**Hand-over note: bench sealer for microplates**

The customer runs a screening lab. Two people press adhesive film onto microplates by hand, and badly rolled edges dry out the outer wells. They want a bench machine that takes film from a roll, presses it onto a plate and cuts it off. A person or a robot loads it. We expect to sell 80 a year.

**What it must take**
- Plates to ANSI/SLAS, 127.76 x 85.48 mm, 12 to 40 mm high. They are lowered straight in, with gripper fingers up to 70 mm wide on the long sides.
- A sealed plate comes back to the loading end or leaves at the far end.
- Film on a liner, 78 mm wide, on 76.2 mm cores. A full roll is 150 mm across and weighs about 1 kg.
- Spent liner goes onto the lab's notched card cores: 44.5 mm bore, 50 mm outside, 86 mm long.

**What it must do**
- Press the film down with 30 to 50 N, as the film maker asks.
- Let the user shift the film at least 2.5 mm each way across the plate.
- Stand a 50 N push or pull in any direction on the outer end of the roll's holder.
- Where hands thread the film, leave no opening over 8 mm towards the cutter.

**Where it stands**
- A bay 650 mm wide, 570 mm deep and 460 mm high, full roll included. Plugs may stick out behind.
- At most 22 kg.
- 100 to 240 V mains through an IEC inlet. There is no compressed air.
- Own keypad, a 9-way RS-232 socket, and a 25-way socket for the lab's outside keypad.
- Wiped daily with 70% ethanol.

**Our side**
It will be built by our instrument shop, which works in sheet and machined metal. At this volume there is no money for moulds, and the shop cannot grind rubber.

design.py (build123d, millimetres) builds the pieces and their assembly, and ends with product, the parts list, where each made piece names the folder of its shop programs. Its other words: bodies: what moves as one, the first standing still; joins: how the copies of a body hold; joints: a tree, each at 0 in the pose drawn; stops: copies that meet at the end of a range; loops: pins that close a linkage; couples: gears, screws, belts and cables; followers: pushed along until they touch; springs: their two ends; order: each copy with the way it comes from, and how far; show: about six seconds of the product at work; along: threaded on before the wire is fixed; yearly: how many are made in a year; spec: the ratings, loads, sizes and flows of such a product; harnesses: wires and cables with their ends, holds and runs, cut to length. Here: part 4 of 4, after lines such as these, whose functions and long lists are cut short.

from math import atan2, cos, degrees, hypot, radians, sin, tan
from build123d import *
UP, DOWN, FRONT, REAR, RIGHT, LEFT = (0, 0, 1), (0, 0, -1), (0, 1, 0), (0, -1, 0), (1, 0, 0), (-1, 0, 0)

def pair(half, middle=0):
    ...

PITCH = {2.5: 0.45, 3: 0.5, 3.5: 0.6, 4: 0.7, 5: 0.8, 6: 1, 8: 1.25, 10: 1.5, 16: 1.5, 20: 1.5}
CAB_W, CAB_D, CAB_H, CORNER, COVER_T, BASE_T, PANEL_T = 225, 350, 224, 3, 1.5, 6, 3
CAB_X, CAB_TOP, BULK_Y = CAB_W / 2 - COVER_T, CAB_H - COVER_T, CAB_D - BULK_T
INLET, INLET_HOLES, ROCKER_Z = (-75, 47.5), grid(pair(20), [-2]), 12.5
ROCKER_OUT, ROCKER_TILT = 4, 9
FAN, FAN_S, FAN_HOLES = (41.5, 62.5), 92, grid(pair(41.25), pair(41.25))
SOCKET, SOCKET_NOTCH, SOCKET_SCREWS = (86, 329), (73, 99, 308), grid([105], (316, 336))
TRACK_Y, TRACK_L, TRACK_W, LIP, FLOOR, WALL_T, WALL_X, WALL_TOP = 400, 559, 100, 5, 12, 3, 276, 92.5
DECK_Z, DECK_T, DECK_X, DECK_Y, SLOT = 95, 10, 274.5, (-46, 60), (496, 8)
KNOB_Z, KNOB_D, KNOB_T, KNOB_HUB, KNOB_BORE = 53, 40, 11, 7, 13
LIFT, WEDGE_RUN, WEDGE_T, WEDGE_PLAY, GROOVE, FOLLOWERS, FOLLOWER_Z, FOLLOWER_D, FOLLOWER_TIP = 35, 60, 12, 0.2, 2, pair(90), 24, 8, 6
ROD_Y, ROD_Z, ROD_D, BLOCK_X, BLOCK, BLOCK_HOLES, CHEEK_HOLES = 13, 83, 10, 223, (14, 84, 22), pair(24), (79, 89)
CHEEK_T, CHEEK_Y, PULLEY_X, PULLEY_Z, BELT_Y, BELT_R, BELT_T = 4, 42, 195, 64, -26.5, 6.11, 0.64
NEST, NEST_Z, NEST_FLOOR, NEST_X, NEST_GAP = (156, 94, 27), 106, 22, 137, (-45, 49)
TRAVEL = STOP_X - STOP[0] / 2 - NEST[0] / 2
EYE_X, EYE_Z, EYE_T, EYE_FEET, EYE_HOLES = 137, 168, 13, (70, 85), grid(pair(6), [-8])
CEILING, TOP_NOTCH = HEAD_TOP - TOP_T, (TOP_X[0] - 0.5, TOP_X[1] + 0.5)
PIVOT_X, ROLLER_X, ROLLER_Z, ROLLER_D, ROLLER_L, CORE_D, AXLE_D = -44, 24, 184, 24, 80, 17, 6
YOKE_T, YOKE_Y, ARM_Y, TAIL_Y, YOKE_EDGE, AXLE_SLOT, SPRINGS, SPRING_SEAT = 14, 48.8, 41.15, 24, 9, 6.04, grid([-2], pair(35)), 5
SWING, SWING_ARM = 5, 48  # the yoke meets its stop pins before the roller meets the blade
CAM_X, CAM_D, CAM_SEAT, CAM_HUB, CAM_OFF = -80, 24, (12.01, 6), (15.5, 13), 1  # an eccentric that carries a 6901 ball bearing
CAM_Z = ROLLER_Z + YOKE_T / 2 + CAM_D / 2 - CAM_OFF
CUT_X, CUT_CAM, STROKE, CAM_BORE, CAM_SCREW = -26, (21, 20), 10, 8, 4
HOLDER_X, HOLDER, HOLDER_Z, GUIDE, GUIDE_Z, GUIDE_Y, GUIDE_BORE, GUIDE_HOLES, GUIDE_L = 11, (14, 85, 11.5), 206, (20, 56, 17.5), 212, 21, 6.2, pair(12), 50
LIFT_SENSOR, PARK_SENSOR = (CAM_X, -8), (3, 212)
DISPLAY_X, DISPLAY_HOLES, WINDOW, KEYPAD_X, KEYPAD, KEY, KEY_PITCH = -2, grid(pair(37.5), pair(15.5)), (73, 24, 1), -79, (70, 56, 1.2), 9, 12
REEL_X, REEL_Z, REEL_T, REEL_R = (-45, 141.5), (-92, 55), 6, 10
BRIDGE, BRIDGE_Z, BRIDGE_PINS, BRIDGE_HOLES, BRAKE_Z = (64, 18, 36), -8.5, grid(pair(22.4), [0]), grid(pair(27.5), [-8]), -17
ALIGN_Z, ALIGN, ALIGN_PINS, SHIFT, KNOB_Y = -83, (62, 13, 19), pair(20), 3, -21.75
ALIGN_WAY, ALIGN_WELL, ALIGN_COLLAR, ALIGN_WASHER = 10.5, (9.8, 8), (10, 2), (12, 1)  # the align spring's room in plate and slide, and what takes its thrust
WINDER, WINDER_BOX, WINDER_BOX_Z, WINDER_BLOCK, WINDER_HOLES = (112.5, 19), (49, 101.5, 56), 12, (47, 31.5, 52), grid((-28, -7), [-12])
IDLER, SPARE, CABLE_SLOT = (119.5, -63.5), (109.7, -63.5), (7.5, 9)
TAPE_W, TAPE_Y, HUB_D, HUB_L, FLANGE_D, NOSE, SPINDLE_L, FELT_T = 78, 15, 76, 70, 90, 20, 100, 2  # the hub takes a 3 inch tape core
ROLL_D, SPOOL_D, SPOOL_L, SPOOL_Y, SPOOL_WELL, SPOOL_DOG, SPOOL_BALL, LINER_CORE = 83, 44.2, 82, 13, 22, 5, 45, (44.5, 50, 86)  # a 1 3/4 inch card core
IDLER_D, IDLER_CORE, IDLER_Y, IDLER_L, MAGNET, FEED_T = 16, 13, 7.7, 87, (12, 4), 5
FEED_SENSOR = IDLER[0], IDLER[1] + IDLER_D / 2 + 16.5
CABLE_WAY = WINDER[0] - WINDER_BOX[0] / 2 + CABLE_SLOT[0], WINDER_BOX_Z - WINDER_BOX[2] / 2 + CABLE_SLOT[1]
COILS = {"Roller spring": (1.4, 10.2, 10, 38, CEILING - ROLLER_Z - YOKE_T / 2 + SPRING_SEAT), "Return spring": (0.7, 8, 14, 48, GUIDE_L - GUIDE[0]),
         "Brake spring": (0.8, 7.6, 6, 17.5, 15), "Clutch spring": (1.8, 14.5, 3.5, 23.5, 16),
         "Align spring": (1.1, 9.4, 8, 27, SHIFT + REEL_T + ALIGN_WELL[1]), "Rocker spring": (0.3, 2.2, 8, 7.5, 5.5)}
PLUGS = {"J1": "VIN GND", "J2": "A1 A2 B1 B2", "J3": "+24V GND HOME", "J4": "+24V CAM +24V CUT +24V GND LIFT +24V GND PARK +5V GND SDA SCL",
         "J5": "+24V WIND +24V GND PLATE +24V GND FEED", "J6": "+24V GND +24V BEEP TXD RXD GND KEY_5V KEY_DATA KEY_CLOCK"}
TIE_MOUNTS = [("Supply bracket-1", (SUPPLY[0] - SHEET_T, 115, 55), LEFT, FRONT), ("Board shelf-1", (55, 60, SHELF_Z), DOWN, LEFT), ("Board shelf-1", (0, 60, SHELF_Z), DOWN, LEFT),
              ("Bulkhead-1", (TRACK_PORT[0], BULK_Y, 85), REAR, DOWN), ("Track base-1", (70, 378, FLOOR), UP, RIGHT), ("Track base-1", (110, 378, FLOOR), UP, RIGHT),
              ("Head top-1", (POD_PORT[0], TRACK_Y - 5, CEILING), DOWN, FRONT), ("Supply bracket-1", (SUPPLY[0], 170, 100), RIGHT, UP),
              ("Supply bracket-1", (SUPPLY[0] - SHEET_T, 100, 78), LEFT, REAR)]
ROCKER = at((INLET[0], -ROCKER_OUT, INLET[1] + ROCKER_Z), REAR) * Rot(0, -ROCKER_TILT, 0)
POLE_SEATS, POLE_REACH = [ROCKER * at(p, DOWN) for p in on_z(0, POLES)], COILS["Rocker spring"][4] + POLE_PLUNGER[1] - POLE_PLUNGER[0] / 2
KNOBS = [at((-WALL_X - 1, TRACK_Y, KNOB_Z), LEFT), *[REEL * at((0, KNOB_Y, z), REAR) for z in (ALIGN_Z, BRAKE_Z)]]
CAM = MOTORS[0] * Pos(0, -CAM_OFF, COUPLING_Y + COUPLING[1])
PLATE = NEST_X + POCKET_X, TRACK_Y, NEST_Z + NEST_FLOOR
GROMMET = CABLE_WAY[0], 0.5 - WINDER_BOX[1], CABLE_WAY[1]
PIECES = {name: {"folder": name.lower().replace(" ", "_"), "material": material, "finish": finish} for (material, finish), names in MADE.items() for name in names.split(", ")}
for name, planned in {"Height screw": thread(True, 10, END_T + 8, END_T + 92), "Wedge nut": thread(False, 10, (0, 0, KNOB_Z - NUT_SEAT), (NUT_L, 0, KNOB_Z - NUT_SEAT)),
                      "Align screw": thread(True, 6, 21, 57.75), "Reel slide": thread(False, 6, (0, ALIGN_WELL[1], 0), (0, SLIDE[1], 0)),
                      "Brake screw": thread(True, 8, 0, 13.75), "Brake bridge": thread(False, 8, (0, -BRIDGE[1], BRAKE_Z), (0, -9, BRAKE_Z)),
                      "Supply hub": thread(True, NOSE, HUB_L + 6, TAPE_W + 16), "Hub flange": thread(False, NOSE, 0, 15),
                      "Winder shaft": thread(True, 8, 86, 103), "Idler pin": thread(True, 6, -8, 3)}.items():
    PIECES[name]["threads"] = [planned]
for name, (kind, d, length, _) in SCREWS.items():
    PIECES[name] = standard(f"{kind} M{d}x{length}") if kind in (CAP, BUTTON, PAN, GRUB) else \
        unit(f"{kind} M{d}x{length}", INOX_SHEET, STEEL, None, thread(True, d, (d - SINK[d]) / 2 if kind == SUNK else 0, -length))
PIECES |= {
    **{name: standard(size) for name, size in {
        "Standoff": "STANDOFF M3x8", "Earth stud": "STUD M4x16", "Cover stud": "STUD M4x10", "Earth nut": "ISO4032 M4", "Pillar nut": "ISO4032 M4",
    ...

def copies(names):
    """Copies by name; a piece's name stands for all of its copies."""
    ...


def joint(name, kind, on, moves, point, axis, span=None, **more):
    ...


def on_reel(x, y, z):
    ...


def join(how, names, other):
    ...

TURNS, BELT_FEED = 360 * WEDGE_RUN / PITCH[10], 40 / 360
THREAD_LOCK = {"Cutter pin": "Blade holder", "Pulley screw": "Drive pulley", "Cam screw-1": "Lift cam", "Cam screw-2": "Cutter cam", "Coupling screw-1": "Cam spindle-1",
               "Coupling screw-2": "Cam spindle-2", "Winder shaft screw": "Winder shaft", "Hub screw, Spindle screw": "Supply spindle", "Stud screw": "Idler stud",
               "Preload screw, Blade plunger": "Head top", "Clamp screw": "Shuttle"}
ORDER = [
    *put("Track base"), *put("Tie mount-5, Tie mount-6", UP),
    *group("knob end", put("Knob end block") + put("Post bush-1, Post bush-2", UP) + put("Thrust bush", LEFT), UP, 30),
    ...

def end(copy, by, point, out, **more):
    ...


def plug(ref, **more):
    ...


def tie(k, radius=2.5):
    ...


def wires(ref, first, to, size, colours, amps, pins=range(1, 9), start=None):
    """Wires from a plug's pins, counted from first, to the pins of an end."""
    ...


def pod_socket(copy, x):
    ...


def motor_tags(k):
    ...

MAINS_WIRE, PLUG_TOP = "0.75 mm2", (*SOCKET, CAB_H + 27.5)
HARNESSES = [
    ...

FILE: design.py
    {"name": "Head", "after": "Short pillar-1",
     "ends": {**plug("J4", fitted_in_place=True), "motor": motor_tags(1), "cutter": motor_tags(2),
              "park": end("Park sensor", "lead", (PARK_SENSOR[0] - 16, CAB_D + 3, PARK_SENSOR[1] + 2.5), LEFT, row=FRONT),
              "lift": end("Lift sensor", "lead", (LIFT_SENSOR[0], TRACK_Y + LIFT_SENSOR[1] + 16, CEILING - 3), FRONT, row=RIGHT), "keys": pod_socket("Keypad", KEYPAD_X), "lcd": pod_socket("Display", DISPLAY_X)},
     "holds": {"a": {"at": (-52, 215, 200), "along": FRONT}, "band": {"tie": "Cam motor-1", "at": (CAM_X + 20.5, BULK_Y - 42, CAM_Z - 7), "along": FRONT},
               "b": {"at": (-54, 364, 208), "along": FRONT}, **tie(7, 1.8), "d": {"at": (-55, 412, 212), "along": FRONT}, "c": {"at": (-58, 467, 196), "along": DOWN}},
     "runs": [["J4", 115, (-47, 140, 206), "a"], ["a", 80, "motor"], ["a", 80, "cutter"], ["a", 90, "band", 71, (-53, 335, 207), (-53, 352, 207), "b"],
              ["b", 62, (-49, 371, 211), (-42, 364, 214), (-32, 354, 214.5), "park"], ["b", 33, "t7", 18, "d"], ["d", 45, (-67, 426, 214), "lift"],
              ["d", 62, (-55, 445, 203), (-55, 460, 203), "c"], ["c", 38, "keys"], ["c", 75, (-16, 465, 185), "lcd"]],
     "wires": wires("J4", 1, "motor", "AWG26", "red black", 0.25) + wires("J4", 3, "cutter", "AWG26", "red violet", 0.25)
     + wires("J4", 5, "lift", "AWG26", "brown blue black", 0.02) + wires("J4", 8, "park", "AWG26", "brown blue black", 0.02)
     + wires("J4", 11, "keys", "AWG26", "orange black blue white", 0.05) + wires("J4", 11, "lcd", "AWG26", "orange black blue white", 0.03, start="keys")},
    {"name": "Socket", "after": "Short pillar-1", "ends": {**plug("J5"), "socket": end("Round socket", "solder", (*SOCKET, CAB_H - 10), DOWN, row=RIGHT, pitch=1.8)},
     "holds": {f"bar{y}": {"tie": "Tie bar-2", "at": (93, y, 175), "along": FRONT} for y in (200, 275)},
     "runs": [["J5", 120, (48, 140, 200), "bar200", 78, "bar275", 80, "socket"]], "wires": wires("J5", 1, "socket", "AWG26", "red black brown blue white orange grey yellow", 0.25)},
    {"name": "Reel", "after": "Round plug-1",
     "ends": {"plug": end("Round socket", "M12 8", PLUG_TOP, UP, drawn="Round plug-1", fitted_in_place=True), "eye": end("Plate sensor", "lead", (EYE_X, CAB_D - WALL_T - 7, EYE_Z + 10), UP),
              "motor": end("Winder motor", "solder", on_reel(WINDER[0], -WINDER_BLOCK[1] - 58, WINDER[1] - 8.5), DOWN, row=RIGHT, pitch=22),
              "feed": end("Feed sensor", "solder", on_reel(FEED_SENSOR[0], REEL_T + FEED_T / 2, FEED_SENSOR[1] + 16), UP, row=RIGHT, pitch=2.5)},
     "holds": {"a": {"at": (*SOCKET, 262), "along": UP}, "g": {"by": "Grommet-1", "at": on_reel(*GROMMET), "along": FRONT, "after": "@box"},
               "b": {"by": "Winder block-1", "at": on_reel(CABLE_WAY[0], -2, CABLE_WAY[1]), "along": FRONT}},
     "runs": [["plug", 10.6, "a"], {"via": ["a", 165, (100, 280, 306), (73, 245, 310), (46, 230, 328), "g"], "cover": "sleeve"}, ["g", 32, "motor"],
              {"via": ["g", 103, on_reel(CABLE_WAY[0], -WINDER_BLOCK[1], CABLE_WAY[1]), "b", 44, (52, 355, 335), "feed"], "cover": "sleeve"},
              ["a", 129, (102, 334, 268), (130, 342, 242), (EYE_X, 340, 200), "eye"]],
     "wires": [["+24V", "plug.1", "motor.1", "AWG22 black", 0.25], ["WIND", "plug.2", "motor.2", "AWG22 black", 0.25]]
     + [[net, f"plug.{k + 6}", f"feed.{k + 1}", "AWG28 black", 0.02] for k, net in enumerate(PLUGS["J5"].split()[5:])],
     "cables": [{"kind": "3x0.14 cable", "d": 3.5, "from": "plug", "to": "eye",
                 "cores": [["+24V", "3", "1", "brown", 0.03], ["GND", "4", "2", "blue", 0.03], ["PLATE", "5", "3", "black", 0.01]]}]}]


def act(name, moved, start, stop, grip, point, by, curve, **more):
    return {"act": name, "joint": moved, "from": start, "to": stop, "grip": grip, "at": point, "hold": "Cabinet base-1", "by": by, "curve": curve, "source": "worked", **more}


def knob_rim(k):
    return tuple((KNOBS[k - 1] * Pos(0, KNOB_D / 2, KNOB_HUB + KNOB_T / 2)).position)


CORE_RIM = on_reel(WINDER[0] + LINER_CORE[1] / 2, SPOOL_Y + SPOOL_L - 10, WINDER[1])
ACTS = [
    act("switch on", "switch", 0, 2 * ROCKER_TILT, "Rocker-1", (INLET[0] + 5, -7.6, INLET[1] + ROCKER_Z),
        ["Rocker spring-1", "Rocker spring-2", ["Rocker plunger-1", "Contact blade-1"], ["Rocker plunger-2", "Contact blade-2"]], [[0, 4.3], [7, 3.4], [9, 1], [11, -1.4], [18, -2.3]]),
    act("unscrew the hub flange", "flange", 0, -3600, "Hub flange-1", on_reel(18, TAPE_Y + TAPE_W + 10, 0), [["Hub flange-1", "Tape roll-1"]], [[0, 400], [-30, 10], [-3600, 5]], hold="Tape roll-1"),
    act("change the roll", "roll", 0, 120, "Tape roll-1", on_reel(ROLL_D / 2, TAPE_Y + TAPE_W / 2, 0), [["Tape roll-1", "Supply hub-1"]], [[0, 0.5], [TAPE_W, 0.4], [120, 0]]),
    act("change the liner core", "core", 0, 120, "Liner core-1", CORE_RIM, ["the bought ball plunger", ["Liner core-1", "Liner spool-1"]], [[0, 5], [SPOOL_BALL, 5], [SPOOL_BALL + 2, 0.1], [120, 0]]),
    act("wind the liner on", "clutch", 0, 720, "Liner core-1", CORE_RIM, ["Clutch spring-1", ["Clutch felt-1", "Liner spool-1"]], [[0, 0], [2, 550], [10, 480], [720, 480]]),
    act("set the tension", "tension", 0, 1080, "Knob-3", knob_rim(3), ["Brake spring-1", ["Brake screw-1", "Brake bridge-1"]], [[0, 9], [1080, 22]]),
    act("align the tape", "align", -1080, 1080, "Knob-2", knob_rim(2),
        ["Align spring-1", ["Align screw-1", "Reel slide-1"], ["Align screw-1", "Align washer-1"], ["Reel slide-1", "Reel pin-1"]], [[-1080, 39], [1080, 64]]),
    act("set the plate height", "height", 0, TURNS, "Knob-1", knob_rim(1), [["Height screw-1", "Wedge nut-1"], ["Wedge bar-1", "Follower pin-1"]], [[0, 90], [TURNS, 90]]),
    act("plate in nest", "plate", 60, 0, "Microplate-1", (PLATE[0], PLATE[1] + 40.6, PLATE[2] + 8), [["Microplate-1", "Nest-1"]], [[60, -0.5], [5, -0.5], [0, 1]])]

product = {
    "name": "Automated adhesive microplate sealer",
    "yearly": 80,
    "pieces": PIECES,
    "bodies": {body: copies(names) for body, names in {
        "frame": "Track base",
        "height knob": "Height screw, Height clip, Knob-1, Knob screw-1",
        "wedge": "Wedge bar, Wedge nut, Wedge nut screw",
        "deck": "Deck, Deck strip, End stop, Apron, Deck post, Rod block, Guide rod, Rear cheek, Front cheek, Follower pin, Follower clip, Stepper, Idler stud, Pulley clip, Belt, Box mount, "
                "Drive box, Home sensor, Deck screw, Strip screw, Post screw, Stop screw, Apron screw, Rod screw, Cheek screw, Stepper screw, Stud screw, Mount screw, "
                "Drive box screw, Home sensor screw",
        "drive pulley": "Drive pulley, Stepper shaft, Pulley screw",
        "idler pulley": "Idler pulley",
        "carriage": "Shuttle, Shuttle bush, Belt clamp, Clamp screw, Nest, Nest screw",
        "plate": "Microplate",
        "cam": "Lift cam, Cam bearing inner ring, Cam spindle-1, Cam shaft-1, Coupling screw-1, Cam screw-1", "cam ring": "Cam bearing outer ring",
        "cutter cam": "Cutter cam, Cam spindle-2, Cam shaft-2, Coupling screw-2, Cam screw-2",
        "yoke": "Roller yoke, Pivot bush, Roller axle, Axle screw, Bearing inner ring, Bearing spacer, Roller shim",
        "roller": "Roller core, Roller sleeve, Bearing outer ring",
        "cutter": "Blade holder, Blade, Blade pin, Cutter pin, Tappet, Tappet screw",
        "align knob": "Align screw, Align nut, Knob-2, Knob screw-2",
        # brake plate and felt float on the brake pins and follow the spring as the felt wears
        "reel": "Reel plate, Reel slide, Slide screw, Brake bridge, Bridge screw, Dial label, Brake pin, Brake spring, Brake plate, Brake felt, Supply spindle, Spindle screw, "
                "Hub washer, Hub screw, Winder block, Winder bush, Winder motor, Winder motor screw, Winder box, Grommet, Winder box screw, Idler pin, Idler nut, Idler clip, "
                "Feed sensor, Feed sensor screw",
        "brake knob": "Brake screw, Knob-3, Knob screw-3",
        "hub": "Supply hub", "roll": "Tape roll", "flange": "Hub flange",
        "winder": "Winder shaft, Winder motor shaft, Winder shaft screw, Clutch felt, Clutch washer, Clutch spring, Spring washer, Clutch nut",  # the washers and spring go round by friction
        "spool": "Liner spool, Spool screw, Spool plunger, Spool plunger ball", "core": "Liner core", "idler": "Idler roller, Idler sleeve, Encoder ring",
        "fan": "Fan rotor", "rocker": "Rocker, Rocker spring", "rocker plungers": "Rocker plunger"}.items()},
    "joins": [
        *join("press", "Post bush-1, Post bush-2, Thrust bush", "Knob end block-1"), *join("press", "Post bush-3, Post bush-4", "End block-1"),
        *join("press", "Shuttle bush", "Shuttle-1"), *join("press", "Pivot bush", "Roller yoke-1"),
        *join("press", "Bearing outer ring", "Roller core-1"), *join("press", "Winder bush", "Winder block-1"), *join("press", "Brake pin", "Brake bridge-1"),
        *join("press", "Standoff", "Board shelf-1"), *join("press", "Earth stud, Bracket nut", "Supply bracket-1"), *join("press", "Cover stud", "Cover-1"),
        *join("press", "Bulkhead bush, Yoke stop-1", "Bulkhead-1"), *join("press", "Cheek bush, Yoke stop-2", "Head cheek-1"), *join("press", "Cam bearing inner ring", "Lift cam-1"),
        *join("press", "Blade pin", "Blade holder-1"), *join("press", "Reel pin", "Align block-1"),
        *join("press", "Encoder ring, Idler sleeve", "Idler roller-1"),
        *join("snap", "Cable bush-1, Cable bush-2", "Bulkhead-1"), *join("snap", "Cable bush-3", "Head cheek-1"), *join("snap", "Grommet", "Winder box-1"),
        *join("glue", "Display window, Keypad", "Pod shell-1"), *join("glue", "Warning label", "Rear panel-1"), *join("glue", "Dial label", "Brake bridge-1"), *join("glue", "Roller sleeve", "Roller core-1"),
        *join("glue", "Brake felt", "Brake plate-1"), *join("glue", "Clutch felt", "Winder shaft-1"),
        *[pairing for names, seat in THREAD_LOCK.items() for pairing in join("glue", names, *copies(seat))],  # thread lock, which a tool can undo
        *[[f"Tie mount-{k + 1}", mount[0], "glue"] for k, mount in enumerate(TIE_MOUNTS)]],
    "joints": [
        joint("height", "hinge", "frame", "height knob", (-WALL_X, TRACK_Y, KNOB_Z), RIGHT, [0, TURNS]),
        joint("wedge", "slide", "frame", "wedge", (0, TRACK_Y, FLOOR), LEFT, [0, WEDGE_RUN]),
        joint("lift", "slide", "frame", "deck", (0, TRACK_Y, DECK_Z), UP, [0, LIFT]),
        joint("stepper", "hinge", "deck", "drive pulley", (PULLEY_X, TRACK_Y + BELT_Y, PULLEY_Z), FRONT, [(-TRAVEL - NEST_X) / BELT_FEED, (TRAVEL - NEST_X) / BELT_FEED]),
        joint("belt idler", "hinge", "deck", "idler pulley", (-PULLEY_X, TRACK_Y + BELT_Y, PULLEY_Z), FRONT),
        joint("carriage", "slide", "deck", "carriage", (NEST_X, TRACK_Y, ROD_Z), RIGHT, [-TRAVEL - NEST_X, TRAVEL - NEST_X]),
        joint("plate", "slide", "carriage", "plate", PLATE, UP, [0, 300], loose=True),
        joint("cam", "hinge", "frame", "cam", (CAM_X, CAB_D, CAM_Z), FRONT),
        joint("cam ring", "hinge", "cam", "cam ring", tuple(CAM.position), FRONT),
        joint("cutter cam", "hinge", "frame", "cutter cam", (CUT_X, CAB_D, CAM_Z), FRONT),
        joint("yoke", "hinge", "frame", "yoke", (PIVOT_X, TRACK_Y, ROLLER_Z), REAR, [0, SWING]),
        joint("roller", "hinge", "yoke", "roller", (ROLLER_X, TRACK_Y, ROLLER_Z), FRONT),
        joint("cut", "slide", "frame", "cutter", (HOLDER_X, TRACK_Y, GUIDE_Z), RIGHT, [0, STROKE]),
        joint("align", "hinge", "frame", "align knob", on_reel(0, KNOB_Y, ALIGN_Z), FRONT, list(pair(360 * SHIFT / PITCH[6])), holds_by=["Align washer-1", "Align screw-1"]),
        joint("reel", "slide", "frame", "reel", on_reel(0, 0, ALIGN_Z), REAR, list(pair(SHIFT))),
        joint("tension", "screw", "reel", "brake knob", on_reel(0, KNOB_Y, BRAKE_Z), FRONT, [0, 1080], pitch=PITCH[8]),  # its working turns; backed off further it frees the brake and screws out
        joint("hub", "hinge", "reel", "hub", on_reel(0, TAPE_Y, 0), FRONT, holds_by=["Brake felt-1", "Supply hub-1"]),
        joint("flange", "screw", "hub", "flange", on_reel(0, TAPE_Y + TAPE_W, 0), REAR, [-3600, 0], pitch=PITCH[NOSE], comes_out=True),
        joint("roll", "slide", "hub", "roll", on_reel(0, TAPE_Y, 0), FRONT, [0, 120], loose=True, after={"flange": -3600}),
        joint("winder", "hinge", "reel", "winder", on_reel(WINDER[0], 0, WINDER[1]), REAR),
        joint("clutch", "hinge", "winder", "spool", on_reel(WINDER[0], SPOOL_Y, WINDER[1]), REAR, holds_by=["Clutch felt-1", "Liner spool-1"]),
        joint("core", "slide", "spool", "core", on_reel(WINDER[0], SPOOL_Y, WINDER[1]), FRONT, [0, 120], loose=True),
        joint("idler", "hinge", "reel", "idler", on_reel(IDLER[0], TAPE_Y, IDLER[1]), FRONT),
        joint("fan", "hinge", "frame", "fan", (FAN[0], PANEL_T, FAN[1]), FRONT),
        joint("switch", "hinge", "frame", "rocker", tuple(ROCKER.position), UP, [0, 2 * ROCKER_TILT]),
        joint("click", "slide", "rocker", "rocker plungers", tuple(ROCKER.position), tuple(Plane(ROCKER).z_dir), [0, 1])],
    "stops": [{"joint": name, "at": value, "between": copies(names)} for name, value, names in (
        ("wedge", 0, "Wedge bar, Follower pin-1"), ("wedge", WEDGE_RUN, "Wedge bar, Follower pin-1"),
        ("carriage", -TRAVEL - NEST_X, "Nest, End stop-1"), ("carriage", TRAVEL - NEST_X, "Nest, End stop-2"),
        ("cut", 0, "Blade holder, Cutter guide"), ("yoke", SWING, "Roller yoke, Yoke stop-1"),
        ("reel", SHIFT, "Reel plate, Reel bracket"), ("reel", -SHIFT, "Reel slide, Align nut"), ("tension", 1080, "Knob-3, Brake bridge"),
        ("switch", 0, "Rocker, Inlet"), ("switch", 2 * ROCKER_TILT, "Rocker, Inlet"))],
    "loops": [{"between": ["wedge", "deck"], "type": "slot", "at": (FOLLOWERS[0], TRACK_Y, FOLLOWER_Z), "axis": FRONT, "along": tuple(Vector(WEDGE_RUN, 0, LIFT).normalized())}],
    "couples": [
        {"follows": "wedge", "drive": "height", "ratio": PITCH[10] / 360, "between": ["Wedge nut-1", "Height screw-1"]},
        {"follows": "reel", "drive": "align", "ratio": PITCH[6] / 360, "between": ["Reel slide-1", "Align screw-1"]},
        {"follows": "belt idler", "drive": "stepper", "between": ["Idler pulley-1", "Drive pulley-1"], "belt": "Belt-1"},
        {"follows": "carriage", "drive": "stepper", "ratio": BELT_FEED, "between": ["Belt clamp-2", "Drive pulley-1"], "belt": "Belt-1"}],
    "followers": [{"joint": "yoke", "between": ["Roller yoke-1", "Cam bearing outer ring-1"], "toward": -1}, {"joint": "cut", "between": ["Tappet-1", "Cutter cam-1"], "toward": -1},
                  {"joint": "click", "between": ["Rocker plunger-1", "Contact blade-1"], "toward": -1}],
    "springs": [
        *[{"copy": f"Roller spring-{k + 1}", "from": ["frame", (x, TRACK_Y + y, CEILING)], "to": ["yoke", (x, TRACK_Y + y, CEILING - COILS["Roller spring"][4])]} for k, (x, y) in enumerate(SPRINGS)],
        *[{"copy": f"Return spring-{k + 1}", "from": ["frame", (HOLDER_X - GUIDE[0], y, GUIDE_Z)], "to": ["cutter", (HOLDER_X - GUIDE_L, y, GUIDE_Z)]} for k, y in enumerate(pair(GUIDE_Y, TRACK_Y))],
        {"copy": "Align spring-1", "from": ["frame", on_reel(0, -SHIFT, ALIGN_Z)], "to": ["reel", on_reel(0, REEL_T + ALIGN_WELL[1], ALIGN_Z)]},
        *[{"copy": f"Rocker spring-{k + 1}", "from": ["rocker", tuple(seat.position)], "to": ["rocker plungers", tuple((seat * Pos(0, 0, COILS["Rocker spring"][4])).position)]}
          for k, seat in enumerate(POLE_SEATS)],
        {"copy": "Brake spring-1", "from": ["reel", on_reel(0, REEL_T + 1, BRAKE_Z)], "to": ["brake knob", on_reel(0, REEL_T + 1 - COILS["Brake spring"][4], BRAKE_Z)]}],
    "order": ORDER,
    "harnesses": HARNESSES,
    "spec": {
        "size": [575, 510, 398], "grams": 18700, "volts": 230, "watts": 70, "meets": ["ethanol"], "wetted": ["Microplate-1"],  # the tape's adhesive faces the sample too
        "mates": [["Nest-1", "SBS nest"], ["Microplate-1", "SBS plate"], ["Microplate-1", "wells 96"]],
        "work": [{"drive": "stepper", "by": "motor", "out": "carriage", "travel": 2 * TRAVEL, "newtons": 20, "rated": 400},
                 {"drive": "cutter cam", "by": "motor", "out": "cut", "travel": STROKE, "newtons": 15, "rated": 700},
                 {"drive": "height", "by": "hand", "out": "lift", "travel": LIFT, "newtons": 40}],
        "loads": [{"on": "Nest-1", "newtons": 60, "way": DOWN}],
        "acts": ACTS},
    "show": [{"move": {"height": TURNS * 0.87, "cam": 180}, "seconds": 1.2},
             {"move": {"stepper": -480, "cam": 360, "hub": -48, "idler": 250, "winder": 80}, "seconds": 0.9},
             {"move": {"stepper": -1255, "roller": 410, "hub": -167, "idler": 866, "winder": 277}, "seconds": 1.4, "steady": True},
             {"move": {"cutter cam": 360}, "seconds": 1.5, "steady": True},
             {"move": {"stepper": -2700, "roller": 620}, "seconds": 0.8}, {"move": {"cam": 540}, "seconds": 0.5}, {"move": {"stepper": 0}, "seconds": 1}],
}
